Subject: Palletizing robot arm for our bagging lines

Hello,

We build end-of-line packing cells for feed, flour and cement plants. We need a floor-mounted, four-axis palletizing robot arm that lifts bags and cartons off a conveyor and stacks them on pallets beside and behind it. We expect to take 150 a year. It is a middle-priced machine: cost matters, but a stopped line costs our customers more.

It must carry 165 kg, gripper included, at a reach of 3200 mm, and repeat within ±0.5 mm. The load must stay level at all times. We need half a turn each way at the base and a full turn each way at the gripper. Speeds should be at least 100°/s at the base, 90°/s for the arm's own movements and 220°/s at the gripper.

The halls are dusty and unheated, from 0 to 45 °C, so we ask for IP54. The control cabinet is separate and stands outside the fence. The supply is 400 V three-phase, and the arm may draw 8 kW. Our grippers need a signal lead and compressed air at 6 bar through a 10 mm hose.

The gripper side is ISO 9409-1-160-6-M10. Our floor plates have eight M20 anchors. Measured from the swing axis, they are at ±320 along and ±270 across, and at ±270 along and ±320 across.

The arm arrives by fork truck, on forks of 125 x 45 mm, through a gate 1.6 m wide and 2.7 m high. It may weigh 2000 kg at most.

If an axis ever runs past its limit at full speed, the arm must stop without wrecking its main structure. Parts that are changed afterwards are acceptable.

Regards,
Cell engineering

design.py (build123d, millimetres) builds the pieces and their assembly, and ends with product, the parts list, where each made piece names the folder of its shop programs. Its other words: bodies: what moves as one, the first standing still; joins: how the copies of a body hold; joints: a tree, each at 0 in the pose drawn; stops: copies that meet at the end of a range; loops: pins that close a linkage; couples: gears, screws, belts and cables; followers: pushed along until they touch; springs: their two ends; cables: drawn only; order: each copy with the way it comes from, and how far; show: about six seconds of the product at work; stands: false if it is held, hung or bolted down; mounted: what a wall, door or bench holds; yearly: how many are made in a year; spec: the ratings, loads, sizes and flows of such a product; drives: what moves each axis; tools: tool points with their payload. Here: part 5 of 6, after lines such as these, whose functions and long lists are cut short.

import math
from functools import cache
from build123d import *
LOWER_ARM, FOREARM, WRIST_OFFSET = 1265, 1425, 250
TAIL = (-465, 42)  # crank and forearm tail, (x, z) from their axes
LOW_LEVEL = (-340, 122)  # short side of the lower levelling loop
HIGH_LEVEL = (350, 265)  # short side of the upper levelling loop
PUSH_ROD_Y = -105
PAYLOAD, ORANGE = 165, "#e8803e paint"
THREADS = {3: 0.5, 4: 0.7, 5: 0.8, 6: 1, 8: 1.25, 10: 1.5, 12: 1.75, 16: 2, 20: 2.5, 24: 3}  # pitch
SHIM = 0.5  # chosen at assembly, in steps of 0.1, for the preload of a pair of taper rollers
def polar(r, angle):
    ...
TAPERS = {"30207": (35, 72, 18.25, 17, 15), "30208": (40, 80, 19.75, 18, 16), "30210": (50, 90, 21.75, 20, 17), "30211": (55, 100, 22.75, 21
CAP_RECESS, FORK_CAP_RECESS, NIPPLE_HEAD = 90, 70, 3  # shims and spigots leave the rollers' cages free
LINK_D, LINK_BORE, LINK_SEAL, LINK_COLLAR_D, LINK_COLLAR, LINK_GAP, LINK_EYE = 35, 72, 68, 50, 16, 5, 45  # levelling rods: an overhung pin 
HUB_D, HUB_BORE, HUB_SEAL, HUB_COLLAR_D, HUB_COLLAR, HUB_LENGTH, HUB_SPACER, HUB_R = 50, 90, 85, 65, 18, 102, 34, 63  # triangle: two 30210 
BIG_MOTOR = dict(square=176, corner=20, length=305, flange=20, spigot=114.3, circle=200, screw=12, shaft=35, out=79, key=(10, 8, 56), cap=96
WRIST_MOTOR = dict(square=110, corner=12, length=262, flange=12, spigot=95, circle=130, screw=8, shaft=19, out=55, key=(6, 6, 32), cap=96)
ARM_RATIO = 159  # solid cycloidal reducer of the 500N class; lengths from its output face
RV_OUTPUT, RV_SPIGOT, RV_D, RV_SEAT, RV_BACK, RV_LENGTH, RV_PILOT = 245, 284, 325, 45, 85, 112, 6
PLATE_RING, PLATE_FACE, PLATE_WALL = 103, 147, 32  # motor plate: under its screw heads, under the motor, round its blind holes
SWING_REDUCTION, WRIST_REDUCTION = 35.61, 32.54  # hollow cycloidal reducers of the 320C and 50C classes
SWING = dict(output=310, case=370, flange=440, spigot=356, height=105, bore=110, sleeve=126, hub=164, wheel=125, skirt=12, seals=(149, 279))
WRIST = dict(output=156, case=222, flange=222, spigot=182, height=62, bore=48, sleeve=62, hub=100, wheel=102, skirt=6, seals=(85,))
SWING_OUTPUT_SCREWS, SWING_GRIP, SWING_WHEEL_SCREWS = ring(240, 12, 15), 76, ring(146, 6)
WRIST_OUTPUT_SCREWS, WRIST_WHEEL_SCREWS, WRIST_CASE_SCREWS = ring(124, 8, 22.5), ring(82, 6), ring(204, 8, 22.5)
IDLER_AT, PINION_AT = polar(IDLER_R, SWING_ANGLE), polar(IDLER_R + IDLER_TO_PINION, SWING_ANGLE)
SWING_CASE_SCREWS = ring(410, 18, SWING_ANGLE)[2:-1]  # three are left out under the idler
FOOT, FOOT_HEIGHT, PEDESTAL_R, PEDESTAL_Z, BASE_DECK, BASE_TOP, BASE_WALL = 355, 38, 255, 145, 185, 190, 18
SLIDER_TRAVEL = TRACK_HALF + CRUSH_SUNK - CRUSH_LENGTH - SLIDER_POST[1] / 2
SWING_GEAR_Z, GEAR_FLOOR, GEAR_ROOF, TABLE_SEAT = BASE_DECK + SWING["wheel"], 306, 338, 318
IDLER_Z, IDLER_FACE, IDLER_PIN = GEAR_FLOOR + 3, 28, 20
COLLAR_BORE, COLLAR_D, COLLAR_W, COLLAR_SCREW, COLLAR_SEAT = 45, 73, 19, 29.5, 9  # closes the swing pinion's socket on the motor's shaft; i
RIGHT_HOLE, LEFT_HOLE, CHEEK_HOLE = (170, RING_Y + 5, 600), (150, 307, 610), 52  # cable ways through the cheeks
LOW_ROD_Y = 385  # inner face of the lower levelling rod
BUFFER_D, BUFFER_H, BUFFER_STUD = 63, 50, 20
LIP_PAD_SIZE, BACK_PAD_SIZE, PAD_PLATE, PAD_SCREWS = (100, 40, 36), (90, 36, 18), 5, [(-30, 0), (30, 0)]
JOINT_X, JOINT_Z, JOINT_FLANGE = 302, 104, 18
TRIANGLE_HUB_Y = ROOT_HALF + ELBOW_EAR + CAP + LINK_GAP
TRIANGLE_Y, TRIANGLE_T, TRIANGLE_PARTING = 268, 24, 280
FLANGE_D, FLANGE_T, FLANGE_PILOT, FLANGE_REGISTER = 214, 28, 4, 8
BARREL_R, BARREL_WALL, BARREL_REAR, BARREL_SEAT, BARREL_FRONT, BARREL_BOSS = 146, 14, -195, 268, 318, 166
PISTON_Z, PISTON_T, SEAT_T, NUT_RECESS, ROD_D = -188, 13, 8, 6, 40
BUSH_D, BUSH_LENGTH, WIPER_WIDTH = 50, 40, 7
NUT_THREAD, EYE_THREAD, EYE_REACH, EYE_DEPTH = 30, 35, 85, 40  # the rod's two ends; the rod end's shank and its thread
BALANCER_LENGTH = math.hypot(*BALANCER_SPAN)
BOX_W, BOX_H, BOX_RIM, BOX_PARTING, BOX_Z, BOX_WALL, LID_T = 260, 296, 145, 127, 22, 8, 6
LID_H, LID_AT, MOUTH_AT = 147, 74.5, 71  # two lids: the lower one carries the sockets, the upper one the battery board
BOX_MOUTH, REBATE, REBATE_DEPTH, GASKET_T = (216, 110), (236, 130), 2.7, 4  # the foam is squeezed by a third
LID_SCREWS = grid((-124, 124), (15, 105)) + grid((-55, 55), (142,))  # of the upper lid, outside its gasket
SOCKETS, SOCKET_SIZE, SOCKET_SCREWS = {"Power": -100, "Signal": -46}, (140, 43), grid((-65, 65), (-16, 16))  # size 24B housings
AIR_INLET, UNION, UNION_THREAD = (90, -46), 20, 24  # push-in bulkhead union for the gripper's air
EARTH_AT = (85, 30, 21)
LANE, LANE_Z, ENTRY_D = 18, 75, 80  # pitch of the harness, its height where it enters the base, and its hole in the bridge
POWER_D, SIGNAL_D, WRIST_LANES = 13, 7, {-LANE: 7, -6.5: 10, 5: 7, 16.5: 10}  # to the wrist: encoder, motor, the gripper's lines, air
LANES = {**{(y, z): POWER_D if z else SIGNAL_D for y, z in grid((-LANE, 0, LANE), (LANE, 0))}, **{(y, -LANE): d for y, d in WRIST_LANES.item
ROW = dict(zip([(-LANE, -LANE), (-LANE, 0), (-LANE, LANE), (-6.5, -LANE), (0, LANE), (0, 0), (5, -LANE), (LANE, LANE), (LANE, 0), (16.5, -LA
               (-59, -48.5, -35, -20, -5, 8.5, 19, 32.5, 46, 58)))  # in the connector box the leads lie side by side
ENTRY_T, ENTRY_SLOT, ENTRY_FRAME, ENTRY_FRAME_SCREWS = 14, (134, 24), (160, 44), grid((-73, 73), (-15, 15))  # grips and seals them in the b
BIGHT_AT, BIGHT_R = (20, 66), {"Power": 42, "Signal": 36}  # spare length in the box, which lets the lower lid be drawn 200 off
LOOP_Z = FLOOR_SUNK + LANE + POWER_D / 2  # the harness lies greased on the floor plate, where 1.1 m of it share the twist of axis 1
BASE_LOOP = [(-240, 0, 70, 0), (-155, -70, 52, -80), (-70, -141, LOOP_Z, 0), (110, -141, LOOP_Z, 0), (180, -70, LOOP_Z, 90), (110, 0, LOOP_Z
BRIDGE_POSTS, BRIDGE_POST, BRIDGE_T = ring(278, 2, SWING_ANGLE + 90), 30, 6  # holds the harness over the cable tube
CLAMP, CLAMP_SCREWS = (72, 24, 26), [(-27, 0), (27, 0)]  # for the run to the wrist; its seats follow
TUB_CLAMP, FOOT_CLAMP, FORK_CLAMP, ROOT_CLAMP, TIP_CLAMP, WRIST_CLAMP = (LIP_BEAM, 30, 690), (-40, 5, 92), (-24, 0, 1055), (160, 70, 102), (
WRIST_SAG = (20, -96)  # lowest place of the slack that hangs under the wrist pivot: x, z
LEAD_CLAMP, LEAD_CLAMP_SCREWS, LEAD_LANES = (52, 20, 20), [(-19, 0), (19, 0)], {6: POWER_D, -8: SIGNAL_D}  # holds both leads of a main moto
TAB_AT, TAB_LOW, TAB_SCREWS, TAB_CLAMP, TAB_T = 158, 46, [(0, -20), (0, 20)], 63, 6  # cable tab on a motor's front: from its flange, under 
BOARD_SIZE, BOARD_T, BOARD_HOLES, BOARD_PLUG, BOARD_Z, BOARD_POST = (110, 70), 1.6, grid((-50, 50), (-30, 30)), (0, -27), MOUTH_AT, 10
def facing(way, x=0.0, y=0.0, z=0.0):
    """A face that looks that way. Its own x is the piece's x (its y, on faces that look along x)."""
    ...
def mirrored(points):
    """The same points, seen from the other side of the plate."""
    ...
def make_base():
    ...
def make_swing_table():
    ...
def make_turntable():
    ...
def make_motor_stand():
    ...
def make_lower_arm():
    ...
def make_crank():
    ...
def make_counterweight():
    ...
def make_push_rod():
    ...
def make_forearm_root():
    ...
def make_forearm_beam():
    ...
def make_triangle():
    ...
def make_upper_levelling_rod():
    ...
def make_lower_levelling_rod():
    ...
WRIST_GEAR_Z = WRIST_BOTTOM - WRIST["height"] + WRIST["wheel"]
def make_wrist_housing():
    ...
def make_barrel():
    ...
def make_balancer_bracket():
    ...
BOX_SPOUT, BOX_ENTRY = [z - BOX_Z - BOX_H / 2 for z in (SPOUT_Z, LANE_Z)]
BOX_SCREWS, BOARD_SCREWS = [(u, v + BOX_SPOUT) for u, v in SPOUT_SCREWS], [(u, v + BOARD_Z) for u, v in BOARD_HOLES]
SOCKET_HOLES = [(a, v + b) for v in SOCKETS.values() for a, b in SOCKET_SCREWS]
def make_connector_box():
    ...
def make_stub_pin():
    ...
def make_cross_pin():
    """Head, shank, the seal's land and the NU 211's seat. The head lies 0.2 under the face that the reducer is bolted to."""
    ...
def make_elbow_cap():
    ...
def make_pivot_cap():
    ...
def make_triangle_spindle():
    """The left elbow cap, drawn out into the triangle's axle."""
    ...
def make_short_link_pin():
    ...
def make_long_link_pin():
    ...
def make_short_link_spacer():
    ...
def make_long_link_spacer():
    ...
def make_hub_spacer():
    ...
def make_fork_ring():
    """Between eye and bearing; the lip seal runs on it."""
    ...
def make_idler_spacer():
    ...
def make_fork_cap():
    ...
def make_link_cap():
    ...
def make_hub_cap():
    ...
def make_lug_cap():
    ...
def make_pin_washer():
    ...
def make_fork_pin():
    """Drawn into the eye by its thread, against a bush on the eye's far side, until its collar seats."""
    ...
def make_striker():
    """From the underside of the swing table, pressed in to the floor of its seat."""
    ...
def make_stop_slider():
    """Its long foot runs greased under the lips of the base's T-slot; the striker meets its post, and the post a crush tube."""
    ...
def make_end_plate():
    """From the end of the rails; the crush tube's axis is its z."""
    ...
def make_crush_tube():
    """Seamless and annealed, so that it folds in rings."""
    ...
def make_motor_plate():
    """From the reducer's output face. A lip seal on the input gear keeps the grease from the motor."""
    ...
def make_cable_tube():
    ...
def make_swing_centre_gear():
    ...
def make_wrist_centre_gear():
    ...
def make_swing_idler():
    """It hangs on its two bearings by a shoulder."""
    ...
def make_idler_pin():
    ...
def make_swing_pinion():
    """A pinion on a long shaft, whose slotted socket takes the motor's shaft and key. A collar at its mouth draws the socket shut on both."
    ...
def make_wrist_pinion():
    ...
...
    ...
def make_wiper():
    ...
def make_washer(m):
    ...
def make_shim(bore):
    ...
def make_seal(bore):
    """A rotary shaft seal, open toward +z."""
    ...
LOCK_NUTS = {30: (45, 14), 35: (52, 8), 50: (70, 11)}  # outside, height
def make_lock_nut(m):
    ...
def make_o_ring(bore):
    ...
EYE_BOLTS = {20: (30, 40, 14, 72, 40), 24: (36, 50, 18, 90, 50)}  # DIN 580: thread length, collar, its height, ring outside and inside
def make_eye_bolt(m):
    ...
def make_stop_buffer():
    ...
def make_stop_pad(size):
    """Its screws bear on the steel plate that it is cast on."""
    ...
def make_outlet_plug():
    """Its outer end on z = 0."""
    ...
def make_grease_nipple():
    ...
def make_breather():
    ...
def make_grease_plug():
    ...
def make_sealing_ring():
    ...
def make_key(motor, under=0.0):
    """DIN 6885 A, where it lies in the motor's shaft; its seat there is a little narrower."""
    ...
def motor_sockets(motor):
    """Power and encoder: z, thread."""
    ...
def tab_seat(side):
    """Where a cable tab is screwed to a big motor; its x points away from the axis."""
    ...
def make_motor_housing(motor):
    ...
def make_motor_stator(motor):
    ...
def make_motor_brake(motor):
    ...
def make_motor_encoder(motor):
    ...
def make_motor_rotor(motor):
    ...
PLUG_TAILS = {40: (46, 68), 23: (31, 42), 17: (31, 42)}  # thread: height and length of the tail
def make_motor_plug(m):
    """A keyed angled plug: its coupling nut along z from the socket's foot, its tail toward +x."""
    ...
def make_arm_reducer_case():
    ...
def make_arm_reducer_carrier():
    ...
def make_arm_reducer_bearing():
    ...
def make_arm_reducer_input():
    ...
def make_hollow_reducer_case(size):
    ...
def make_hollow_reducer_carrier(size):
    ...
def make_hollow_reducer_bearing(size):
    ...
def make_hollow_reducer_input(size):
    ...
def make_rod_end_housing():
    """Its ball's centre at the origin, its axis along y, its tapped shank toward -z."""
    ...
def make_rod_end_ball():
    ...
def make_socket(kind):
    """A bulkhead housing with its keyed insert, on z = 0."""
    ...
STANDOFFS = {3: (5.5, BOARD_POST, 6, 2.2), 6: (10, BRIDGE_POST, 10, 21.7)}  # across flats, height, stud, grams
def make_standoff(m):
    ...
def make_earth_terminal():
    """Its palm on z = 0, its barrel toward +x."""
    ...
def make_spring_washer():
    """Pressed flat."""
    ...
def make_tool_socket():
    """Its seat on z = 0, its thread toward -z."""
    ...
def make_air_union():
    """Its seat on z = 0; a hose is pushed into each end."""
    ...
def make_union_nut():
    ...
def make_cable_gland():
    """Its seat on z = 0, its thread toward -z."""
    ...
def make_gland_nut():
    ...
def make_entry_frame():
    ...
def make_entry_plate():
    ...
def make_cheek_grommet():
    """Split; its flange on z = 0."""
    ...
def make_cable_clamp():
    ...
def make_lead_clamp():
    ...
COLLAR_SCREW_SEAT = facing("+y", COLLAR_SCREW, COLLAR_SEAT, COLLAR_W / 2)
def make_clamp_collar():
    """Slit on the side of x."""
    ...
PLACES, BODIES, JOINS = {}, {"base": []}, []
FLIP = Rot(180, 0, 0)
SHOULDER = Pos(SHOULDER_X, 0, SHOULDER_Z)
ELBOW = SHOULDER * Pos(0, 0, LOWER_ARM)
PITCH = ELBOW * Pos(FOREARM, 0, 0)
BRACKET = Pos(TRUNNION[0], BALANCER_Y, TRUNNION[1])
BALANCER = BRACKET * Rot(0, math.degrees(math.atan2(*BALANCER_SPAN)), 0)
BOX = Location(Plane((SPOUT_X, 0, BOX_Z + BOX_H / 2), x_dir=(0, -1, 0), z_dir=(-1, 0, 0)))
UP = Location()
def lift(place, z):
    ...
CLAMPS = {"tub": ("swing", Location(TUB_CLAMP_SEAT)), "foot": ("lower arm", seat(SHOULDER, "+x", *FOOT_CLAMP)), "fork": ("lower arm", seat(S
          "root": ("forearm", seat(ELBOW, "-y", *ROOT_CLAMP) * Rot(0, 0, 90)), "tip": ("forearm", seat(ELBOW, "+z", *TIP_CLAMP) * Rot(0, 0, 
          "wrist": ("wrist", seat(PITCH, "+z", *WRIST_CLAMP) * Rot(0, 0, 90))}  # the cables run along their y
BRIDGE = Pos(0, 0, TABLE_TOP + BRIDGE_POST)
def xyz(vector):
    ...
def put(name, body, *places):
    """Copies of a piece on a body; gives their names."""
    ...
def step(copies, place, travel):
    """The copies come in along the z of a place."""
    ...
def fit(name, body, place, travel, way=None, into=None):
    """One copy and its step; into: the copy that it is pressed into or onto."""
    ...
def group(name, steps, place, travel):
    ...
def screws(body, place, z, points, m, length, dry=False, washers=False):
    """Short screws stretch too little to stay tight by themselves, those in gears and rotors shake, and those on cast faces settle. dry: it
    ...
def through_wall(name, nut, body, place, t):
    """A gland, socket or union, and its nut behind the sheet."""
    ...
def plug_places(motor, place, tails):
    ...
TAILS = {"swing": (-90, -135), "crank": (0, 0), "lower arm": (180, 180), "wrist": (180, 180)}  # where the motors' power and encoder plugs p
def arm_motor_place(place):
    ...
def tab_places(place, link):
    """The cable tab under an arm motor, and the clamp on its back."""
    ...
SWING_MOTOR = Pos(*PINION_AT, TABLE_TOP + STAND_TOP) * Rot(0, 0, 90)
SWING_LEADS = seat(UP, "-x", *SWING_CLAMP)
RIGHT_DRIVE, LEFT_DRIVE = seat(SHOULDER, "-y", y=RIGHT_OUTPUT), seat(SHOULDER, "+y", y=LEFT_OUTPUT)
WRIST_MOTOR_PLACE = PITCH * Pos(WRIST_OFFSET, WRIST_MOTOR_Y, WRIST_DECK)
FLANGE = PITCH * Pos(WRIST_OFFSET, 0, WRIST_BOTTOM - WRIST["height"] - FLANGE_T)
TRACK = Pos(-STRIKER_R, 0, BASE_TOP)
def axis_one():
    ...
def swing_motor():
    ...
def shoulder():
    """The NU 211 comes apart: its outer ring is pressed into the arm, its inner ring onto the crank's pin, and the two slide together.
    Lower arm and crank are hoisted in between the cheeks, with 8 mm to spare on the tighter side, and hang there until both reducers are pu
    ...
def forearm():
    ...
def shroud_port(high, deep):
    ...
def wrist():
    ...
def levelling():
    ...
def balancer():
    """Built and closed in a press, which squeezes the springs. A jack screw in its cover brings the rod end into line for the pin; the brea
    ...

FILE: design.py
def connector_box():
    lid, earth, entry = lift(BOX, BOX_RIM), BOX * Pos(EARTH_AT) * Rot(0, 0, 90), BOX * Pos(0, BOX_ENTRY, BOX_WALL)
    steps = [fit("Connector box", "base", BOX, 10), screws("base", BOX, BOX_WALL, BOX_SCREWS, 8, 20), fit("Entry frame", "base", entry, 10), screws("base", entry, ENTRY_T, ENTRY_FRAME_SCREWS, 5, 20)]
    steps += [fit("Earth terminal", "base", earth, 5), fit("Spring washer", "base", lift(earth, 1.7), 5), screws("base", earth, 1.7 + 1.6, [(0, 0)], 6, 12, dry=True)]
    steps += [step(put("Lid gasket", "base", *[lid * Pos(0, v, -REBATE_DEPTH) for v in (MOUTH_AT, -MOUTH_AT)]), lid, 6)]
    back = lid * Pos(0, BOARD_Z) * FLIP
    aside = [fit("Battery lid", "base", lid, 10), step(put("Standoff M3", "base", *[back * Pos(u, v) for u, v in BOARD_HOLES]), back, 8)]  # thread lock seals their holes
    aside += [fit("Battery board", "base", lift(back, BOARD_POST), 10), screws("base", back, BOARD_POST + BOARD_T, BOARD_HOLES, 3, 6)]
    steps += group("battery lid", aside, lid, 40)
    aside = [fit("Box lid", "base", lid, 10), *through_wall("Air union", "Union nut", "base", lid * Pos(*AIR_INLET, LID_T), LID_T)]
    steps += [*group("lid", aside, lid, 30), screws("base", lid, LID_T, LID_SCREWS + mirrored(LID_SCREWS), 5, 16)]
    steps += [fit(f"{kind} socket", "base", lid * Pos(0, v, LID_T), 20) for kind, v in SOCKETS.items()]
    return steps + [screws("base", lid, LID_T + 4, SOCKET_HOLES, 4, 10)]  # their thread lock seals the holes


ORDER = axis_one() + shoulder() + forearm() + swing_motor() + wrist() + levelling() + balancer() + connector_box()


# ================================================================ harness
def point(body, frame, at, way):
    """A point of a cable's way and its heading, in a frame."""
    start = (frame * Pos(at)).position
    return [body, xyz(start), xyz(((frame * Pos(Vector(at) + Vector(way))).position - start).normalized())]


def from_socket(kind, u, v=0):
    return point("base", BOX, (u, SOCKETS[kind] + v, BOX_RIM + LID_T - 16), (0, 0, -1))


def bight(start, u, r):
    """From a point (u, v, depth) on the lid, up the box, round, and back into the entry frame at u: three bends of radius r."""
    centres = [Vector(start[1] + r, start[2]), Vector(BIGHT_AT), Vector(BOX_ENTRY + r, BOX_WALL + ENTRY_T)]
    (up, rise), (back, fall) = [(math.degrees(math.atan2((b - a).Y, (b - a).X)), math.degrees(math.asin(2 * r / (b - a).length))) for a, b in zip(centres, centres[1:])]
    headings, points = [-90, up + rise, back - fall, -90], []
    for k, (centre, hand, steps) in enumerate(zip(centres, (1, -1, 1), (2, 4, 2))):
        for j in range(steps + 1):
            heading = headings[k] + (headings[k + 1] - headings[k]) * j / steps
            across = (start[0], start[0] + (u - start[0]) * (1 - math.cos(math.pi * j / steps)) / 2, u)[k]
            drift = (u - start[0]) * math.sin(math.pi * j / steps) / (2.4 * r) * (k == 1)
            points.append(point("base", BOX, (across, *tuple(centre + Vector(polar(r, heading - 90 * hand)))[:2]), (drift, *polar(1, heading))))
    return points


def trunk(lane, kind):
    """From the lid, through the entry frame, round the floor of the base and up the cable tube, to the entry plate on the swing table."""
    (y, z), u = lane, ROW[lane]
    start = (0.88 * u, SOCKETS[kind], BOX_RIM + LID_T - 16) if kind in SOCKETS else (*AIR_INLET, BOX_RIM + LID_T - UNION_THREAD - 4)
    bends = [point("base", Pos(*at) * Rot(0, 0, heading), (0, -y, -z), (1, 0, 0)) for *at, heading in BASE_LOOP]
    return [*bight(start, u, BIGHT_R.get(kind, 31)), point("base", BOX, (u, BOX_ENTRY, 0), (0, 0, -1)), *bends,
            point("base", UP, (-z, y, LOOP_Z + BASE_LOOP[-1][0]), (0, 0, 1)), *[point("swing", BRIDGE, (-z, y, high), (0, 0, 1)) for high in (0, BRIDGE_T + ENTRY_T)]]


def through_lead_clamp(place, which, side=1):
    return [point("swing", place, (list(LEAD_LANES)[which], side * end * LEAD_CLAMP[1] / 2, LEAD_CLAMP[2] / 2), (0, side, 0)) for end in (-1, 1)]

def into_plug(body, motor, place, tails, which):
    high, long = PLUG_TAILS[motor_sockets(motor)[which][1]]
    return [point(body, plug_places(motor, place, TAILS[tails])[which], (long, 0, high), (-1, 0, 0))]


def to_swing_motor(which):
    """Under the tie, and up the back of the right cheek, well away from the crank."""
    return [point("swing", UP, (-42 + 20 * which, -52 + 8 * which, 470 + 8 * which), (-0.1, -1, 0.1)), point("swing", UP, (6 + 14 * which, -160 + 6 * which, 474 - 14 * which), (0.6, -0.8, -0.05)),
            point("swing", UP, (52 + 6 * which, -240 - 10 * which, 494 - 16 * which), (0.3, -0.8, 0.5)), *through_lead_clamp(SWING_LEADS, which, -1), *into_plug("swing", BIG_MOTOR, SWING_MOTOR, "swing", which)]


def to_arm_motor(drive, link, hole, which):
    """Out through the cheek, to the clamp on the cable tab, and back under the motor to its plug."""
    (x, y, z), shift = hole, 16 * which - 8
    side, end = math.copysign(1, y), into_plug("swing", BIG_MOTOR, arm_motor_place(drive), link, which)
    rise = point("swing", UP, (50 + 3 * shift, 75, 530), (0.6, 0.6, 0.7)) if side > 0 else point("swing", UP, (135 + shift, -60 + shift, 500 - shift), (0.7, -0.6, 0.5))  # on the right, past the tie
    held = through_lead_clamp(tab_places(drive, link)[1], which, -side)
    (cx, cy, cz), (px, py, _) = held[0][1], end[0][1]
    slant = point("swing", UP, ((x + shift + cx) / 2 - 4 * which, (y + 45 * side + cy) / 2 - 16 * side * which, (z + cz) / 2), (0.7, 0.3 * side, 0.65))
    return [rise, point("swing", UP, (x + shift, 200 * side, z), (0, side, 0)), point("swing", UP, (x + shift, y + 45 * side, z), (0, side, 0)), slant, *held,
            *[point("swing", UP, (along, py, cz), (-1, 0, 0)) for along in (cx - 55, px + 48)], *end]


def wrist_slack(y):
    """Down from the forearm's tip, through the sag and up to the wrist's clamp, in two S-bends; 35 longer than the pivot's whole swing takes."""
    start, sag = Vector(TIP_CLAMP[0] + CLAMP[1] / 2 - FOREARM, y, TIP_CLAMP[2] + CLAMP[2] / 2), Vector(WRIST_SAG[0], y, WRIST_SAG[1])
    run = sag - start
    along, down = polar(1, 2 * math.degrees(math.atan2(run.Z, run.X)))
    return [point("forearm", PITCH, start + run / 2, (along, 0, down)), point("wrist", PITCH, sag, (1, 0, 0))]


def to_wrist(y):
    """From clamp to clamp: into the foot of the lower arm, and past elbow and wrist pivot."""
    def held(name, side=1):
        return [point(*CLAMPS[name], (y, side * end * CLAMP[1] / 2, CLAMP[2] / 2), (0, side, 0)) for end in (-1, 1)]

    return [point("swing", UP, (150, 15 + y, 505), (1, 0, 0.3)), point("swing", UP, (296, 27 + y, 598), (0.65, 0, 0.75)), *held("tub", -1), *held("foot"), *held("fork"), point("forearm", ELBOW, (20, 10 + y, 50), (0.5, 0.1, 0.85)),
            *held("root", -1), point("forearm", ELBOW, (JOINT_X + 60, 15 + y, JOINT_Z), (1, -0.1, 0)), point("forearm", ELBOW, (900, y, 53), (1, 0, -0.13)), *held("tip", -1), *wrist_slack(y), *held("wrist", -1)]


def to_wrist_motor(which):
    """From the wrist's clamp, up the back of the motor."""
    return [point("wrist", PITCH, (152 - 14 * which, -16 - 18 * which, -32 - 10 * which), (0, -0.35, 1)), point("wrist", PITCH, (152 - 18 * which, -110 - 20 * which, 70 + 32 * which), (-0.1, -0.8, 0.6)),
            *into_plug("wrist", WRIST_MOTOR, WRIST_MOTOR_PLACE, "wrist", which)]


def to_gripper(deep, tail):
    """Into the wrist box by a gland, and round to the back of the tool socket or the air union."""
    gland = shroud_port(GLAND_HEIGHT, deep)
    return [point("wrist", PITCH, (150 - deep / 8, deep / 2 + 28, -38 - deep / 16), (0, 0.8, 0.6)), point("wrist", gland, (0, 0, 25), (0, 0, -1)), point("wrist", gland, (0, 0, -35), (0, 0, -1)),
            point("wrist", gland, ((PORT_HEIGHT - GLAND_HEIGHT) / 2, 0, -72), (1, 0, 0)), point("wrist", shroud_port(PORT_HEIGHT, deep), (0, 0, -35), (0, 0, 1)), point("wrist", shroud_port(PORT_HEIGHT, deep), (0, 0, -tail), (0, 0, 1))]


def harness():
    motors = {0: to_swing_motor, LANE: lambda which: to_arm_motor(LEFT_DRIVE, "lower arm", LEFT_HOLE, which), -LANE: lambda which: to_arm_motor(RIGHT_DRIVE, "crank", RIGHT_HOLE, which)}
    runs = [((y, z), kind, onward(which)) for y, onward in motors.items() for which, (kind, z) in enumerate((("Power", LANE), ("Signal", 0)))]
    encoder, power, lines, air = WRIST_LANES
    runs += [((y, -LANE), kind, to_wrist(y) + onward) for y, kind, onward in (
        (power, "Power", to_wrist_motor(0)), (encoder, "Signal", to_wrist_motor(1)), (air, "Air", to_gripper(AIR_DEPTH, UNION_THREAD + 4)), (lines, "Signal", to_gripper(LINES_DEPTH, 10)))]
    battery = [from_socket("Signal", -50, 11), *[point("base", BOX, at, way) for at, way in (((-72, -20, 118), (-0.6, 0.5, -0.6)), ((-95, 10, 45), (0, 1, -0.3)), ((-90, 110, 40), (0.7, 0.7, 0)), ((-25, 118, 70), (0.6, -0.2, 0.7)),
                                                                                          ((BOARD_PLUG[0], BOARD_Z - BOARD_PLUG[1], BOX_RIM - BOARD_POST - 9), (0, 0, 1)))]]
    earth = [from_socket("Power", 50), *[point("base", BOX, at, way) for at, way in (((100, -80, 70), (0.5, 0.8, -0.3)), ((108, 30, 75), (0, 1, 0)), ((95, 115, 50), (-0.3, 0, -1)), ((EARTH_AT[0], EARTH_AT[1] + 18, EARTH_AT[2] + 2.8), (0, -1, 0)))]]
    cables = [dict(d=LANES[lane], finish="blue plastic" if kind == "Air" else "black rubber", through=trunk(lane, kind) + onward) for lane, kind, onward in runs]
    return [*cables, dict(d=4, finish="black rubber", through=battery), dict(d=3.8, finish="green plastic", through=earth)]


if __name__ == "__main__":
    assembly = Compound(children=[
        PLACES["Base"][0] * make_base(),  # Base-1
        PLACES["Cable tube"][0] * make_cable_tube(),  # Cable tube-1
        PLACES["Swing centre gear"][0] * make_swing_centre_gear(),  # Swing centre gear-1
        PLACES["Swing table"][0] * make_swing_table(),  # Swing table-1
        PLACES["Idler pin"][0] * make_idler_pin(),  # Idler pin-1
        PLACES["Swing idler"][0] * make_swing_idler(),  # Swing idler-1
        PLACES["Idler spacer"][0] * make_idler_spacer(),  # Idler spacer-1
        PLACES["Motor stand"][0] * make_motor_stand(),  # Motor stand-1
        PLACES["Swing pinion"][0] * make_swing_pinion(),  # Swing pinion-1
        PLACES["Turntable"][0] * make_turntable(),  # Turntable-1
        PLACES["Harness bridge"][0] * make_harness_bridge(),  # Harness bridge-1
        PLACES["Stop dog"][0] * make_stop_dog(),  # Stop dog-1
        PLACES["Lower arm"][0] * make_lower_arm(),  # Lower arm-1
        *[at * piece for piece in [make_lug_cap()] for at in PLACES["Lug cap"]],  # Lug cap
        PLACES["Crank"][0] * make_crank(),  # Crank-1
        PLACES["Cross pin"][0] * make_cross_pin(),  # Cross pin-1
        *[at * piece for piece in [make_stub_pin()] for at in PLACES["Stub pin"]],  # Stub pin
        PLACES["Counterweight"][0] * make_counterweight(),  # Counterweight-1
        *[at * piece for piece in [make_motor_plate()] for at in PLACES["Motor plate"]],  # Motor plate
        *[at * piece for piece in [make_cable_tab()] for at in PLACES["Cable tab"]],  # Cable tab
        PLACES["Forearm root"][0] * make_forearm_root(),  # Forearm root-1
        PLACES["Elbow cap"][0] * make_elbow_cap(),  # Elbow cap-1
        PLACES["Triangle spindle"][0] * make_triangle_spindle(),  # Triangle spindle-1
        PLACES["Push rod"][0] * make_push_rod(),  # Push rod-1
        *[at * piece for piece in [make_fork_pin()] for at in PLACES["Fork pin"]],  # Fork pin
        *[at * piece for piece in [make_fork_ring()] for at in PLACES["Fork ring"]],  # Fork ring
        *[at * piece for piece in [make_fork_cap()] for at in PLACES["Fork cap"]],  # Fork cap
        PLACES["Forearm beam"][0] * make_forearm_beam(),  # Forearm beam-1
        PLACES["Side cover"][0] * make_side_cover(),  # Side cover-1
        *[at * piece for piece in [make_zero_mark()] for at in PLACES["Zero mark"]],  # Zero mark
        PLACES["Wrist housing"][0] * make_wrist_housing(),  # Wrist housing-1
        *[at * piece for piece in [make_pivot_cap()] for at in PLACES["Pivot cap"]],  # Pivot cap
        PLACES["Wrist centre gear"][0] * make_wrist_centre_gear(),  # Wrist centre gear-1
        PLACES["Tool flange"][0] * make_tool_flange(),  # Tool flange-1
        PLACES["Wrist pinion"][0] * make_wrist_pinion(),  # Wrist pinion-1
        PLACES["Pinion washer"][0] * make_pinion_washer(),  # Pinion washer-1
        PLACES["Wrist box"][0] * make_wrist_box(),  # Wrist box-1
        PLACES["Triangle"][0] * make_triangle(),  # Triangle-1
        PLACES["Lower levelling rod"][0] * make_lower_levelling_rod(),  # Lower levelling rod-1
        *[at * piece for piece in [make_long_link_pin()] for at in PLACES["Long link pin"]],  # Long link pin
        *[at * piece for piece in [make_pin_washer()] for at in PLACES["Pin washer"]],  # Pin washer
        *[at * piece for piece in [make_long_link_spacer()] for at in PLACES["Long link spacer"]],  # Long link spacer
        *[at * piece for piece in [make_link_cap()] for at in PLACES["Link cap"]],  # Link cap
        PLACES["Upper levelling rod"][0] * make_upper_levelling_rod(),  # Upper levelling rod-1
        PLACES["Hub spacer"][0] * make_hub_spacer(),  # Hub spacer-1
        PLACES["Hub cap"][0] * make_hub_cap(),  # Hub cap-1
        *[at * piece for piece in [make_short_link_pin()] for at in PLACES["Short link pin"]],  # Short link pin
        *[at * piece for piece in [make_short_link_spacer()] for at in PLACES["Short link spacer"]],  # Short link spacer
        PLACES["Barrel"][0] * make_barrel(),  # Barrel-1
        PLACES["Spring seat"][0] * make_spring_seat(),  # Spring seat-1
        PLACES["Outer spring"][0] * make_outer_spring(),  # Outer spring-1
        PLACES["Middle spring"][0] * make_middle_spring(),  # Middle spring-1
        PLACES["Inner spring"][0] * make_inner_spring(),  # Inner spring-1
        PLACES["Balancer rod"][0] * make_balancer_rod(),  # Balancer rod-1
        PLACES["Piston"][0] * make_piston(),  # Piston-1
        PLACES["Barrel cover"][0] * make_barrel_cover(),  # Barrel cover-1
        PLACES["Balancer bracket"][0] * make_balancer_bracket(),  # Balancer bracket-1
        PLACES["Balancer pin"][0] * make_balancer_pin(),  # Balancer pin-1
        PLACES["Connector box"][0] * make_connector_box(),  # Connector box-1
        PLACES["Battery board"][0] * make_battery_board(),  # Battery board-1
        *[at * piece for piece in [make_lid_gasket()] for at in PLACES["Lid gasket"]],  # Lid gasket
        PLACES["Battery lid"][0] * make_battery_lid(),  # Battery lid-1
        PLACES["Box lid"][0] * make_box_lid(),  # Box lid-1
        PLACES["Stop slider"][0] * make_stop_slider(),  # Stop slider-1
        *[at * piece for piece in [make_end_plate()] for at in PLACES["End plate"]],  # End plate
        *[at * piece for piece in [make_crush_tube()] for at in PLACES["Crush tube"]],  # Crush tube
        PLACES["Floor plate"][0] * make_floor_plate(),  # Floor plate-1
        PLACES["Hand cover"][0] * make_hand_cover(),  # Hand cover-1
        PLACES["Striker"][0] * make_striker(),  # Striker-1
        PLACES["Swing mark"][0] * make_swing_mark(),  # Swing mark-1
        PLACES["Wrist tube"][0] * make_wrist_tube(),  # Wrist tube-1
        PLACES["Wrist mark"][0] * make_wrist_mark(),  # Wrist mark-1
        PLACES["Rod guide"][0] * make_rod_guide(),  # Rod guide-1
        *[at * piece for piece in [make_rod_bush()] for at in PLACES["Rod bush"]],  # Rod bush
        *[at * piece for piece in [make_grease_plug()] for at in PLACES["Grease plug"]],  # Grease plug
        *[at * piece for piece in [make_motor_housing(BIG_MOTOR)] for at in PLACES["Main motor housing"]],  # Main motor housing
        *[at * piece for piece in [make_motor_stator(BIG_MOTOR)] for at in PLACES["Main motor stator"]],  # Main motor stator
        *[at * piece for piece in [make_motor_brake(BIG_MOTOR)] for at in PLACES["Main motor brake"]],  # Main motor brake
        *[at * piece for piece in [make_motor_encoder(BIG_MOTOR)] for at in PLACES["Main motor encoder"]],  # Main motor encoder
        *[at * piece for piece in [make_motor_rotor(BIG_MOTOR)] for at in PLACES["Main motor rotor"]],  # Main motor rotor
        *[at * piece for piece in [make_key(BIG_MOTOR)] for at in PLACES["Main motor key"]],  # Main motor key
        *[at * piece for piece in [make_motor_plug(17)] for at in PLACES["Encoder plug"]],  # Encoder plug
        PLACES["Wrist motor housing"][0] * make_motor_housing(WRIST_MOTOR),  # Wrist motor housing-1
        PLACES["Wrist motor stator"][0] * make_motor_stator(WRIST_MOTOR),  # Wrist motor stator-1
        PLACES["Wrist motor brake"][0] * make_motor_brake(WRIST_MOTOR),  # Wrist motor brake-1
        PLACES["Wrist motor encoder"][0] * make_motor_encoder(WRIST_MOTOR),  # Wrist motor encoder-1
        PLACES["Wrist motor rotor"][0] * make_motor_rotor(WRIST_MOTOR),  # Wrist motor rotor-1
        PLACES["Wrist motor key"][0] * make_key(WRIST_MOTOR),  # Wrist motor key-1
        PLACES["Swing reducer case"][0] * make_hollow_reducer_case(SWING),  # Swing reducer case-1
        PLACES["Swing reducer carrier"][0] * make_hollow_reducer_carrier(SWING),  # Swing reducer carrier-1
        PLACES["Swing reducer input"][0] * make_hollow_reducer_input(SWING),  # Swing reducer input-1
        *[at * piece for piece in [make_hollow_reducer_bearing(SWING)] for at in PLACES["Swing reducer bearing"]],  # Swing reducer bearing
        *[at * piece for piece in [make_arm_reducer_case()] for at in PLACES["Arm reducer case"]],  # Arm reducer case
        *[at * piece for piece in [make_arm_reducer_carrier()] for at in PLACES["Arm reducer carrier"]],  # Arm reducer carrier
        *[at * piece for piece in [make_arm_reducer_bearing()] for at in PLACES["Arm reducer bearing"]],  # Arm reducer bearing
        *[at * piece for piece in [make_arm_reducer_input()] for at in PLACES["Arm reducer input"]],  # Arm reducer input
        PLACES["Wrist reducer case"][0] * make_hollow_reducer_case(WRIST),  # Wrist reducer case-1
        PLACES["Wrist reducer carrier"][0] * make_hollow_reducer_carrier(WRIST),  # Wrist reducer carrier-1
        PLACES["Wrist reducer input"][0] * make_hollow_reducer_input(WRIST),  # Wrist reducer input-1
        *[at * piece for piece in [make_hollow_reducer_bearing(WRIST)] for at in PLACES["Wrist reducer bearing"]],  # Wrist reducer bearing
        *[at * piece for piece in [make_ball_ring("6204", outer=False)] for at in PLACES["Bearing 6204 inner ring"]],  # Bearing 6204 inner ring
        *[at * piece for piece in [make_ball_ring("6204", outer=True)] for at in PLACES["Bearing 6204 outer ring"]],  # Bearing 6204 outer ring
        PLACES["Bearing 6910 inner ring"][0] * make_ball_ring("6910", outer=False),  # Bearing 6910 inner ring-1
        PLACES["Bearing 6910 outer ring"][0] * make_ball_ring("6910", outer=True),  # Bearing 6910 outer ring-1
        *[at * piece for piece in [make_taper_inner_ring("30207")] for at in PLACES["Bearing 30207 inner ring"]],  # Bearing 30207 inner ring
        *[at * piece for piece in [make_taper_outer_ring("30207")] for at in PLACES["Bearing 30207 outer ring"]],  # Bearing 30207 outer ring
        *[at * piece for piece in [make_taper_inner_ring("30208")] for at in PLACES["Bearing 30208 inner ring"]],  # Bearing 30208 inner ring
        *[at * piece for piece in [make_taper_outer_ring("30208")] for at in PLACES["Bearing 30208 outer ring"]],  # Bearing 30208 outer ring
        *[at * piece for piece in [make_taper_inner_ring("30210")] for at in PLACES["Bearing 30210 inner ring"]],  # Bearing 30210 inner ring
        *[at * piece for piece in [make_taper_outer_ring("30210")] for at in PLACES["Bearing 30210 outer ring"]],  # Bearing 30210 outer ring
        *[at * piece for piece in [make_taper_inner_ring("30211")] for at in PLACES["Bearing 30211 inner ring"]],  # Bearing 30211 inner ring
        *[at * piece for piece in [make_taper_outer_ring("30211")] for at in PLACES["Bearing 30211 outer ring"]],  # Bearing 30211 outer ring
        PLACES["O-ring 351"][0] * make_o_ring(351),  # O-ring 351-1
        *[at * piece for piece in [make_o_ring(149)] for at in PLACES["O-ring 149"]],  # O-ring 149
        *[at * piece for piece in [make_o_ring(279)] for at in PLACES["O-ring 279"]],  # O-ring 279
        PLACES["Seal 100x120"][0] * make_seal(100),  # Seal 100x120-1
        *[at * piece for piece in [make_seal(55)] for at in PLACES["Seal 55x72"]],  # Seal 55x72
        *[at * piece for piece in [make_sealing_ring()] for at in PLACES["Sealing ring"]],  # Sealing ring
        *[at * piece for piece in [make_o_ring(228)] for at in PLACES["O-ring 228"]],  # O-ring 228
        *[at * piece for piece in [make_seal(80)] for at in PLACES["Seal 80x100"]],  # Seal 80x100
        *[at * piece for piece in [make_o_ring(119)] for at in PLACES["O-ring 119"]],  # O-ring 119
        *[at * piece for piece in [make_seal(60)] for at in PLACES["Seal 60x80"]],  # Seal 60x80
        PLACES["O-ring 177"][0] * make_o_ring(177),  # O-ring 177-1
        PLACES["O-ring 85"][0] * make_o_ring(85),  # O-ring 85-1
        PLACES["O-ring 100"][0] * make_o_ring(100),  # O-ring 100-1
        *[at * piece for piece in [make_seal(50)] for at in PLACES["Seal 50x68"]],  # Seal 50x68
        PLACES["Seal 65x85"][0] * make_seal(65),  # Seal 65x85-1
        PLACES["Dowel 12x40"][0] * make_dowel(12, 40),  # Dowel 12x40-1
        PLACES["Diamond pin 12x40"][0] * make_diamond_pin(12, 40, 20),  # Diamond pin 12x40-1
        *[at * piece for piece in [make_standoff(6)] for at in PLACES["Standoff M6"]],  # Standoff M6
        PLACES["Entry plate"][0] * make_entry_plate(),  # Entry plate-1
        PLACES["Entry frame"][0] * make_entry_frame(),  # Entry frame-1
        *[at * piece for piece in [make_lead_clamp()] for at in PLACES["Lead clamp"]],  # Lead clamp
        PLACES["Clamp collar"][0] * make_clamp_collar(),  # Clamp collar-1
        *[at * piece for piece in [make_cable_clamp()] for at in PLACES["Cable clamp"]],  # Cable clamp
        *[at * piece for piece in [make_cheek_grommet()] for at in PLACES["Cheek grommet"]],  # Cheek grommet
        *[at * piece for piece in [make_eye_bolt(20)] for at in PLACES["Eye bolt M20"]],  # Eye bolt M20
        PLACES["Eye bolt M24"][0] * make_eye_bolt(24),  # Eye bolt M24-1
        *[at * piece for piece in [make_dowel(10, 28)] for at in PLACES["Dowel 10x28"]],  # Dowel 10x28
        *[at * piece for piece in [make_diamond_pin(10, 28, 16)] for at in PLACES["Diamond pin 10x28"]],  # Diamond pin 10x28
        *[at * piece for piece in [make_cable_gland()] for at in PLACES["Cable gland"]],  # Cable gland
        *[at * piece for piece in [make_gland_nut()] for at in PLACES["Gland nut"]],  # Gland nut
        *[at * piece for piece in [make_lock_nut(35)] for at in PLACES["Lock nut M35"]],  # Lock nut M35
        PLACES["Lock nut M50"][0] * make_lock_nut(50),  # Lock nut M50-1
        PLACES["Lock nut M30"][0] * make_lock_nut(30),  # Lock nut M30-1
        PLACES["Rod end housing"][0] * make_rod_end_housing(),  # Rod end housing-1
        PLACES["Rod end ball"][0] * make_rod_end_ball(),  # Rod end ball-1
        PLACES["Earth terminal"][0] * make_earth_terminal(),  # Earth terminal-1
        PLACES["Spring washer"][0] * make_spring_washer(),  # Spring washer-1
        *[at * piece for piece in [make_standoff(3)] for at in PLACES["Standoff M3"]],  # Standoff M3
        PLACES["Power socket"][0] * make_socket("Power"),  # Power socket-1
        PLACES["Signal socket"][0] * make_socket("Signal"),  # Signal socket-1
        *[at * piece for piece in [make_outlet_plug()] for at in PLACES["Outlet plug"]],  # Outlet plug
        *[at * piece for piece in [make_dowel(6, 16)] for at in PLACES["Dowel 6x16"]],  # Dowel 6x16
        *[at * piece for piece in [make_stop_buffer()] for at in PLACES["Stop buffer"]],  # Stop buffer
        PLACES["Stop pad"][0] * make_stop_pad(BACK_PAD_SIZE),  # Stop pad-1
        PLACES["Lip pad"][0] * make_stop_pad(LIP_PAD_SIZE),  # Lip pad-1
        *[at * piece for piece in [make_grease_nipple()] for at in PLACES["Grease nipple"]],  # Grease nipple
        PLACES["Bearing NU211 inner ring"][0] * make_roller_ring(outer=False),  # Bearing NU211 inner ring-1
        PLACES["Bearing NU211 outer ring"][0] * make_roller_ring(outer=True),  # Bearing NU211 outer ring-1
        *[at * piece for piece in [make_motor_plug(40)] for at in PLACES["Main power plug"]],  # Main power plug
        *[at * piece for piece in [make_washer(16)] for at in PLACES["Washer M16"]],  # Washer M16
        *[at * piece for piece in [make_shim(CAP_RECESS)] for at in PLACES["Shim 90x100"]],  # Shim 90x100
        *[at * piece for piece in [make_shim(FORK_CAP_RECESS)] for at in PLACES["Shim 70x80"]],  # Shim 70x80
        *[at * piece for piece in [make_washer(12)] for at in PLACES["Washer M12"]],  # Washer M12
        PLACES["Seal 40x52"][0] * make_seal(40),  # Seal 40x52-1
        PLACES["Wrist power plug"][0] * make_motor_plug(23),  # Wrist power plug-1
        PLACES["Tool socket"][0] * make_tool_socket(),  # Tool socket-1
        *[at * piece for piece in [make_air_union()] for at in PLACES["Air union"]],  # Air union
        *[at * piece for piece in [make_union_nut()] for at in PLACES["Union nut"]],  # Union nut
        PLACES["Wiper"][0] * make_wiper(),  # Wiper-1
        PLACES["Breather"][0] * make_breather(),  # Breather-1
        *[at * piece for piece in [make_screw(3, 6)] for at in PLACES["Screw M3x6 with thread lock"]],  # Screw M3x6 with thread lock
        *[at * piece for piece in [make_screw(4, 10)] for at in PLACES["Screw M4x10 with thread lock"]],  # Screw M4x10 with thread lock
        *[at * piece for piece in [make_screw(5, 12)] for at in PLACES["Screw M5x12 with thread lock"]],  # Screw M5x12 with thread lock
        *[at * piece for piece in [make_screw(5, 16)] for at in PLACES["Screw M5x16"]],  # Screw M5x16
        *[at * piece for piece in [make_screw(5, 20)] for at in PLACES["Screw M5x20"]],  # Screw M5x20
        *[at * piece for piece in [make_screw(5, 25)] for at in PLACES["Screw M5x25"]],  # Screw M5x25
        *[at * piece for piece in [make_screw(6, 12)] for at in PLACES["Screw M6x12 with thread lock"]],  # Screw M6x12 with thread lock
        PLACES["Screw M6x12"][0] * make_screw(6, 12),  # Screw M6x12-1
        *[at * piece for piece in [make_screw(6, 14)] for at in PLACES["Screw M6x14 with thread lock"]],  # Screw M6x14 with thread lock
        *[at * piece for piece in [make_screw(6, 16)] for at in PLACES["Screw M6x16 with thread lock"]],  # Screw M6x16 with thread lock
        *[at * piece for piece in [make_screw(6, 20)] for at in PLACES["Screw M6x20"]],  # Screw M6x20
        *[at * piece for piece in [make_screw(6, 25)] for at in PLACES["Screw M6x25 with thread lock"]],  # Screw M6x25 with thread lock
        *[at * piece for piece in [make_screw(6, 35)] for at in PLACES["Screw M6x35"]],  # Screw M6x35
        *[at * piece for piece in [make_screw(8, 20)] for at in PLACES["Screw M8x20 with thread lock"]],  # Screw M8x20 with thread lock
        *[at * piece for piece in [make_screw(8, 25)] for at in PLACES["Screw M8x25"]],  # Screw M8x25
        PLACES["Screw M8x25 with thread lock"][0] * make_screw(8, 25),  # Screw M8x25 with thread lock-1
        *[at * piece for piece in [make_screw(8, 30)] for at in PLACES["Screw M8x30 with thread lock"]],  # Screw M8x30 with thread lock
        *[at * piece for piece in [make_screw(8, 30)] for at in PLACES["Screw M8x30"]],  # Screw M8x30
        *[at * piece for piece in [make_screw(8, 35)] for at in PLACES["Screw M8x35"]],  # Screw M8x35
        *[at * piece for piece in [make_screw(8, 65)] for at in PLACES["Screw M8x65"]],  # Screw M8x65
        PLACES["Set screw M10x10"][0] * make_set_screw(10, 10),  # Set screw M10x10-1
        *[at * piece for piece in [make_screw(10, 30)] for at in PLACES["Screw M10x30"]],  # Screw M10x30
        *[at * piece for piece in [make_screw(12, 25)] for at in PLACES["Screw M12x25 with thread lock"]],  # Screw M12x25 with thread lock
        *[at * piece for piece in [make_screw(12, 40)] for at in PLACES["Screw M12x40"]],  # Screw M12x40
        *[at * piece for piece in [make_screw(12, 40)] for at in PLACES["Screw M12x40 with thread lock"]],  # Screw M12x40 with thread lock
        *[at * piece for piece in [make_screw(12, 55)] for at in PLACES["Screw M12x55"]],  # Screw M12x55
        *[at * piece for piece in [make_screw(12, 60)] for at in PLACES["Screw M12x60 with thread lock"]],  # Screw M12x60 with thread lock
        *[at * piece for piece in [make_screw(12, 80)] for at in PLACES["Screw M12x80"]],  # Screw M12x80
        *[at * piece for piece in [make_screw(16, 60)] for at in PLACES["Screw M16x60"]],  # Screw M16x60
        *[at * piece for piece in [make_screw(16, 65)] for at in PLACES["Screw M16x65 with thread lock"]],  # Screw M16x65 with thread lock
        *[at * piece for piece in [make_screw(16, 70)] for at in PLACES["Screw M16x70"]],  # Screw M16x70
        *[at * piece for piece in [make_screw(16, 100)] for at in PLACES["Screw M16x100"]],  # Screw M16x100
        *[at * piece for piece in [make_screw(16, 120)] for at in PLACES["Screw M16x120"]],  # Screw M16x120
    ])


# ================================================================ the product
def made(material, finish, *names):
    return {name: dict(folder=name.lower().replace(" ", "_"), material=material, finish=finish) for name in names}


def bought(name, material, finish, grams, **more):
    return dict(bought=name, material=material, finish=finish, grams=grams, **more)


def threads(plane, points, d, length, male=False, pitch=None):
    """Threads that run from a plane into the piece."""
    return [{"male": male, "d": d, "pitch": pitch or THREADS[d], "from": xyz(plane.from_local_coords((u, v, 0))), "to": xyz(plane.from_local_coords((u, v, -length)))} for u, v in points]


def thread(z, d, length, male=False, pitch=None):
    return threads(Plane.XY.offset(z), [(0, 0)], d, length, male, pitch)


def motor_pieces(kind, motor, name, grams):
    sockets = [t for z, m in motor_sockets(motor) for t in threads(facing("-y", 0, -16 - motor["square"] / 2, z), [(0, 0)], m, 12, True, 1)]
    tabs = [t for side in (1, -1) for t in threads(tab_seat(side), TAB_SCREWS, 5, 8)] if motor is BIG_MOTOR else []
    end, (w, h, length) = 12 if motor is BIG_MOTOR else 6, motor["key"]
    return {f"{kind} housing": bought(name, "aluminium", "black paint", grams[0], threads=sockets + tabs), f"{kind} stator": bought(name, "electrical steel and copper", "copper", grams[1]),
            f"{kind} rotor": bought(name, "steel", "ground steel", grams[2], threads=threads(facing("-z", z=-motor["out"]), [(0, 0)], end, 2.4 * end)), f"{kind} brake": bought(name, "steel", "zinc steel", grams[3]),
            f"{kind} encoder": bought(name, "aluminium", "black plastic", 150), f"{kind} key": bought(f"parallel key DIN6885 A {w} x {h} x {length}", "steel C45", "steel", round(w * h * length * 0.0075))}


def reducer_pieces(kind, name, grams, tapped_holes=({}, {}, {}, {})):
    return {f"{kind} reducer {part}": bought(name, "case-hardening steel 16MnCr5", finish, g, **more)
            for part, finish, g, more in zip(("case", "carrier", "input", "bearing"), ("grey paint", "steel", "ground steel", "ground steel"), grams, tapped_holes)}


def wheel_threads(size, points, m):
    return dict(threads=threads(Plane.XY.offset(size["wheel"]), points, m, 14))


PIECES = {
    **made("ductile iron", "#262626 paint", "Base", "Barrel", "Connector box"),
    **made("ductile iron", ORANGE, "Swing table", "Turntable", "Motor stand", "Lower arm", "Crank", "Push rod", "Forearm root", "Forearm beam", "Triangle", "Upper levelling rod", "Lower levelling rod", "Wrist housing"),
    **made("ductile iron", "dark grey paint", "Balancer bracket"),
    **made("cast iron", ORANGE, "Counterweight"),
    **made("alloy steel 42CrMo4", "ground steel", "Stub pin", "Fork pin", "Short link pin", "Long link pin", "Triangle spindle", "Balancer pin", "Idler pin", "Striker"),
    **made("alloy steel 42CrMo4", "blackened steel", "Stop slider", "End plate"),
    **made("case-hardening steel 16MnCr5", "ground steel", "Swing centre gear", "Swing idler", "Swing pinion", "Wrist centre gear", "Wrist pinion"),
    **made("steel C45", "zinc steel", "Elbow cap", "Pivot cap", "Fork cap", "Link cap", "Tool flange", "Pin washer"),
    **made("steel C45", ORANGE, "Hub cap"),
    **made("steel C45", "blackened steel", "Lug cap", "Barrel cover", "Motor plate"),
    **made("steel C45", "steel", "Short link spacer", "Long link spacer", "Hub spacer", "Fork ring", "Idler spacer", "Pinion washer", "Cable tube", "Wrist tube", "Piston", "Spring seat", "Rod guide"),
    **made("steel C45", "chrome", "Balancer rod"),
    **made("spring steel", "blackened steel", "Outer spring", "Middle spring", "Inner spring"),
    **made("mild steel S235", "zinc steel", "Stop dog", "Side cover", "Zero mark", "Swing mark", "Wrist mark", "Floor plate", "Harness bridge", "Crush tube"),
    **made("mild steel S235", "#262626 paint", "Box lid", "Battery lid", "Hand cover", "Cable tab"),
    **made("mild steel S235", "dark grey paint", "Wrist box"),
    **made("foam", "black rubber", "Lid gasket"),  # closed-cell EPDM
    **made("FR4", "green", "Battery board"),
    **made("alloy steel 42CrMo4", "ground steel", "Cross pin"),
    **motor_pieces("Main motor", BIG_MOTOR, "AC servo motor 180 flange, 400 V, 5.5 kW, 35 N m at 1500 rpm, 87 N m peak, 3000 rpm at most, with shaft oil seal, 24 V brake 72 N m, winding thermistor for thermal protection and 23-bit absolute encoder", (6500, 12500, 7500, 3400)),
    **motor_pieces("Wrist motor", WRIST_MOTOR, "AC servo motor 110 flange, 400 V, 1.8 kW, 6 N m, 3000 rpm, with shaft oil seal, 24 V brake 10 N m, winding thermistor for thermal protection and safety-rated 23-bit absolute encoder", (1900, 3300, 1900, 900)),
    # The reducers have the diameters, ratios and ratings of their classes; their lengths and bolt circles are estimates
    **reducer_pieces("Arm", f"cycloidal reducer, 500N class, ratio {ARM_RATIO}, 4900 N m rated, 12250 N m peak", (19000, 33500, 1500, 1500)),
    **reducer_pieces("Swing", f"hollow cycloidal reducer, 320C class, ratio {SWING_REDUCTION}, 3136 N m", (28000, 41000, 2500, 4000),
                     (dict(threads=threads(Plane.XY.offset(SWING["height"]), SWING_CASE_SCREWS, 12, 30)), {}, wheel_threads(SWING, SWING_WHEEL_SCREWS, 8), {})),
    **reducer_pieces("Wrist", f"hollow cycloidal reducer, 50C class, ratio {WRIST_REDUCTION}, 490 N m", (6500, 6000, 1100, 500),
                     ({}, dict(threads=threads(facing("-z"), WRIST_OUTPUT_SCREWS, 10, 20)), wheel_threads(WRIST, WRIST_WHEEL_SCREWS, 6), {})),
    **{f"Bearing {size} {part} ring": bought(f"taper roller bearing {size}, {bore} x {d} x {width}", "bearing steel 100Cr6", "ground steel", round(share * (d * d - bore * bore) * width / 225))
       for size, (bore, d, width, _, _) in TAPERS.items() for part, share in (("inner", 0.67), ("outer", 0.33))},
    **{f"Bearing 6204 {part} ring": bought("ball bearing 6204, clearance C3, 20 x 47 x 14", "bearing steel 100Cr6", "ground steel", grams) for part, grams in (("inner", 24), ("outer", 82))},
    **{f"Bearing NU211 {part} ring": bought("cylindrical roller bearing NU 211 E, clearance C3, 55 x 100 x 21, 95 kN static", "bearing steel 100Cr6", "ground steel", grams) for part, grams in (("inner", 170), ("outer", 490))},
    **{f"Bearing 6910 {part} ring": bought("ball bearing 6910-2RS, clearance C3, 50 x 72 x 12", "bearing steel 100Cr6", "ground steel", 66) for part in ("inner", "outer")},

    **{f"Seal {bore}x{d}": bought(f"rotary shaft seal {bore} x {d} x {wide}, type A, nbr", "rubber NBR", "black rubber", round(bore * wide / 18)) for bore, (d, wide) in SEALS.items()},
    **{f"Shim {bore}x{d}": bought(f"shim ring {bore} x {d} x {SHIM}, steel, for a bearing's outer ring", "steel", "steel", round((d * d - bore * bore) * SHIM / 162)) for bore, d in SHIMS.items()},
    **{f"O-ring {bore}": dict(bought=f"ORING {bore}x{cord}") for bore, cord in O_RINGS.items()},
    **{f"Lock nut M{m}": bought(f"slotted lock nut M{m}x1.5, self-locking", "steel", "blackened steel", round((d * d - m * m) * high / 175), threads=thread(high, m, high, pitch=1.5)) for m, (d, high) in LOCK_NUTS.items()},
    **{f"Eye bolt M{m}": bought(f"eye bolt DIN580 M{m}, {load} kg, steel C15E, zinc-plated", "steel", "zinc steel", grams, threads=thread(0, m, EYE_BOLTS[m][0], True)) for m, load, grams in ((20, 1200, 450), (24, 1800, 870))},
    **{f"Washer M{m}": bought(f"hardened washer for M{m}, {m + 1} x {d} x {t}, 300 HV", "steel", "zinc steel", round((d * d - (m + 1) ** 2) * t / 162, 1)) for m, (d, t) in WASHERS.items()},
    # Each stop takes its drive's peak torque, 40 to 60 kN (120 on the lip), and is changed after a crash.
    "Stop buffer": bought(f"stop buffer {BUFFER_D} x {BUFFER_H}, polyurethane 95 Shore A on a steel plate, stud M12", "polyurethane", "dark grey plastic", 260, threads=thread(0, 12, BUFFER_STUD, True)),
    **{name: bought("stop pad {} x {} x {}, polyurethane 95 Shore A on a steel plate, two M6".format(*size), "polyurethane", "#8e96a8 plastic", grams)
       for name, size, grams in (("Stop pad", BACK_PAD_SIZE, 170), ("Lip pad", LIP_PAD_SIZE, 295))},
    "Clamp collar": bought(f"one-piece clamping collar {COLLAR_BORE} x {COLLAR_D} x {COLLAR_W}, steel, for one M8", "steel", "blackened steel", 360, threads=threads(COLLAR_SCREW_SEAT.offset(-COLLAR_SEAT - 1), [(0, 0)], 8, 18)),
    "Rod bush": bought(f"self-lubricating bush {ROD_D} x {BUSH_D} x {BUSH_LENGTH}, bronze with graphite plugs, bore 40.03 as fitted", "bronze", "phosphor bronze", 220),
    "Wiper": bought(f"rod wiper {ROD_D} x {BUSH_D} x {WIPER_WIDTH}, metal-cased, nbr", "rubber NBR", "black rubber", 12),
    "Breather": bought("sintered bronze breather M10x1", "brass", "brass", 7, threads=thread(0, 10, 6, True, 1)),
    "Outlet plug": bought("taper screw plug DIN906 M14x1.5, steel, hexagon socket 7", "mild steel S235", "blackened steel", 9.4, threads=thread(0, 14, 10, True, 1.5)),  # fitted with sealant
    "Grease nipple": bought("flush grease nipple M6, DIN 3405 A", "steel", "zinc steel", 1.7, threads=thread(0, 6, 5.5, True)),
    **{name: bought(f"angled circular plug M{m}, keyed, {poles}", "zinc", "black paint", 6 * m, threads=thread(18, m, 13, pitch=1))
       for name, m, poles in (("Main power plug", 40, "6 poles, 630 V 70 A"), ("Wrist power plug", 23, "6 poles, 630 V 30 A"), ("Encoder plug", 17, "9 poles"))},
    **{f"Rod end {part}": bought("maintenance-free rod end, bore 40, with sealed PTFE-lined spherical bearing GE 40 UK-2RS, female M35x1.5, 99 kN, fitted with thread lock", "steel", "zinc steel", grams, threads=more)
       for part, grams, more in (("housing", 1500, thread(EYE_DEPTH - EYE_REACH, EYE_THREAD, EYE_DEPTH, pitch=1.5)), ("ball", 230, []))},
    "Grease plug": bought("screw plug DIN908 M10x1, steel, hexagon socket 5", "steel", "zinc steel", 7, threads=thread(-1, 10, 7, True, 1)),
    "Sealing ring": bought("flat sealing ring DIN 7603 10 x 14 x 1, copper, for M10", "copper", "copper", 0.6),
    **{f"{kind} socket": bought(f"heavy-duty connector, bulkhead housing 24B with gasket and keyed insert, {poles}", "aluminium", "grey paint", 380)
       for kind, poles in (("Power", "10 poles 690 V 70 A, 12 poles 400 V 16 A and earth"), ("Signal", "48 poles 50 V 10 A"))},
    **{f"Standoff M{m}": bought(f"male-female hexagon standoff M{m} x {high} + {stud}, {across} across flats, brass", "brass", "brass", grams,
                                threads=thread(-1.5 * THREADS[m], m, stud - 1.5 * THREADS[m], True) + thread(high, m, 2 * m)) for m, (across, high, stud, grams) in STANDOFFS.items()},
    "Earth terminal": bought("bare ring terminal 6 mm2, M6", "copper, tinned", "tin", 2),
    "Spring washer": bought("spring lock washer M6, DIN 7980, square section, 6.1 x 9.9 x 1.6", "steel", "zinc steel", 0.5),
    "Cable gland": dict(bought=f"GLAND M{GLAND}", finish="black plastic"),
    "Gland nut": bought(f"locknut for a cable gland, M{GLAND}x1.5, nylon", "pa6", "black plastic", 1.3, threads=thread(5, GLAND, 5, pitch=1.5)),
    "Entry frame": bought("split cable entry frame with strain relief and gasket, for nine cables and a hose in a row, IP54, four M5", "pa6", "black plastic", 95),
    "Entry plate": bought("split cable entry plate with strain relief, for nine cables and a hose, four M5", "pa6", "black plastic", 115),
    "Lead clamp": bought(f"split cable clamp for two cables of {POWER_D} and {SIGNAL_D}, two M5", "pa6", "black plastic", 18),
    "Cheek grommet": bought(f"split rubber grommet for two cables, {CHEEK_HOLE} mm hole", "rubber NBR", "black rubber", 50),
    "Cable clamp": bought("split cable clamp for three cables and a hose, two M6", "pa6", "black plastic", 45),
    "Tool socket": bought("circular connector M12 A, 8 pins, panel, front mount, 30 V, 2 A, IP67, potted on its lead", "brass", "nickel", 20, threads=thread(0, GLAND, 10, True, 1.5)),
    "Air union": bought(f"push-in bulkhead union M{UNION}x1, 10 mm tube, 10 bar", "brass", "nickel", 60, threads=thread(0, UNION, UNION_THREAD, True, 1)),
    "Union nut": bought(f"hex lock nut M{UNION}x1, 24 across flats, 4 high", "brass", "nickel", 6, threads=thread(4, UNION, 4, pitch=1)),
    **{name: dict(bought="ISO4762 " + name.split()[1]) for name in PLACES if name.startswith("Screw")},  # class 12.9
    **{name: dict(bought="ISO4026 " + name.split()[2]) for name in PLACES if name.startswith("Set screw")},  # fitted with thread lock
    **{name: dict(bought="ISO2338 " + name.split()[1]) for name in PLACES if name.startswith("Dowel")},
    **{f"Diamond pin {size}": bought(f"diamond locating pin {size}, dowel steel, hardened, shank ground to r6", "steel", "ground steel", grams) for size, grams in (("12x40", 29), ("10x28", 14))},
}

Y_AXIS, Z_AXIS = [0, 1, 0], [0, 0, 1]


def hinge(name, on, moves, place, axis=Y_AXIS, **more):
    return dict(name=name, type="hinge", on=on, moves=moves, at=xyz(place.position), axis=axis, **more)


def loop(first, second, place):
    return dict(between=[first, second], at=xyz(place.position), axis=Y_AXIS)


def couple(follows, drive, ratio, *between, **more):
    return dict(follows=follows, drive=drive, ratio=ratio, between=list(between), **more)


def drive(joint, motor, copy, rated, peak, speed):
    return dict(joint=joint, by=[f"{motor} stator-{copy}", f"{motor} rotor-{copy}"], rated=rated, peak=peak, speed=speed, brake=True)


TAIL_PIN, LOW_PIN, HIGH_PIN = Pos(TAIL[0], PUSH_ROD_Y, TAIL[1]), Pos(LOW_LEVEL[0], LOW_ROD_Y, LOW_LEVEL[1]), Pos(HIGH_LEVEL[0], TRIANGLE_Y - LINK_GAP, HIGH_LEVEL[1])

product = {
    "name": "Four-axis palletizing robot arm, 165 kg, 3200 mm",
    "yearly": 150,
    "pieces": PIECES,
    "bodies": BODIES,
    "joins": JOINS,
    "joints": [
        # The controller also holds axis 2 less axis 3 between -55 and 78 degrees (the elbow between 35 and 168), which two ranges cannot say
        # Some 2 degrees past each limit is a stop: the slider for axis 1; the lip's pad and the heel's buffer for axis 2; the crank's buffer for axis 3 at -15;
        # the pad on the arm's back for the open elbow; the horn's buffer for the shut one, which with the lip's pad also bounds axis 3 downward.
        hinge("axis 1", "base", "swing", Pos(0, 0, BASE_DECK + SWING["height"] / 2), Z_AXIS, range=[-180, 180]),
        hinge("axis 2", "swing", "lower arm", lift(LEFT_DRIVE, RV_SEAT), range=[-45, 85], after={"axis 3": 12}),
        hinge("axis 3", "swing", "crank", lift(RIGHT_DRIVE, RV_SEAT), range=[-15, 115], after={"axis 2": 60}),
        # The next six and the trunnion swing only as far as the loops lead them, so they list no range
        hinge("elbow", "lower arm", "forearm", ELBOW),
        hinge("push rod", "crank", "push rod", SHOULDER * TAIL_PIN),
        hinge("triangle", "lower arm", "triangle", ELBOW * Pos(0, TRIANGLE_HUB_Y + HUB_LENGTH / 2)),
        hinge("lower rod", "swing", "lower rod", SHOULDER * LOW_PIN),
        hinge("upper rod", "triangle", "upper rod", ELBOW * HIGH_PIN),
        hinge("wrist pivot", "forearm", "wrist", PITCH),
        hinge("axis 4", "wrist", "flange", lift(FLANGE, FLANGE_T + WRIST["height"] / 2), Z_AXIS, range=[-360, 360]),
        hinge("trunnion", "swing", "barrel", BRACKET),
        dict(name="balancer stroke", type="slide", on="barrel", moves="balancer rod", at=xyz(lift(BALANCER, BARREL_FRONT).position), axis=xyz(BALANCER.z_axis.direction), range=[-1, 205]),
        # The slider lies free in its track; the striker carries it along over the last 11 degrees of axis 1.
        dict(name="swing stop", type="slide", on="base", moves="swing stop", at=xyz(TRACK.position), axis=Y_AXIS, range=[-SLIDER_TRAVEL, SLIDER_TRAVEL]),
        hinge("swing centre gear", "swing", "swing centre gear", Pos(0, 0, SWING_GEAR_Z), Z_AXIS),
        hinge("swing idler", "swing", "swing idler", Pos(*IDLER_AT, IDLER_Z), Z_AXIS),
        hinge("swing rotor", "swing", "swing rotor", SWING_MOTOR, Z_AXIS),
        hinge("lower arm rotor", "swing", "lower arm rotor", lift(LEFT_DRIVE, PLATE_FACE)),
        hinge("crank rotor", "swing", "crank rotor", lift(RIGHT_DRIVE, PLATE_FACE)),
        hinge("wrist centre gear", "wrist", "wrist centre gear", PITCH * Pos(WRIST_OFFSET, 0, WRIST_GEAR_Z), Z_AXIS),
        hinge("wrist rotor", "wrist", "wrist rotor", WRIST_MOTOR_PLACE, Z_AXIS),
    ],
    "followers": [dict(joint="swing stop", between=["Stop slider-1", "Striker-1"], pushed=True)],
    "stops": [dict(joint="swing stop", at=s * SLIDER_TRAVEL, between=["Stop slider-1", f"Crush tube-{k}"]) for k, s in ((1, 1), (2, -1))],
    "loops": [loop("push rod", "forearm", ELBOW * TAIL_PIN), loop("lower rod", "triangle", ELBOW * LOW_PIN), loop("upper rod", "wrist", PITCH * HIGH_PIN), loop("balancer rod", "lower arm", lift(BALANCER, BALANCER_LENGTH))],
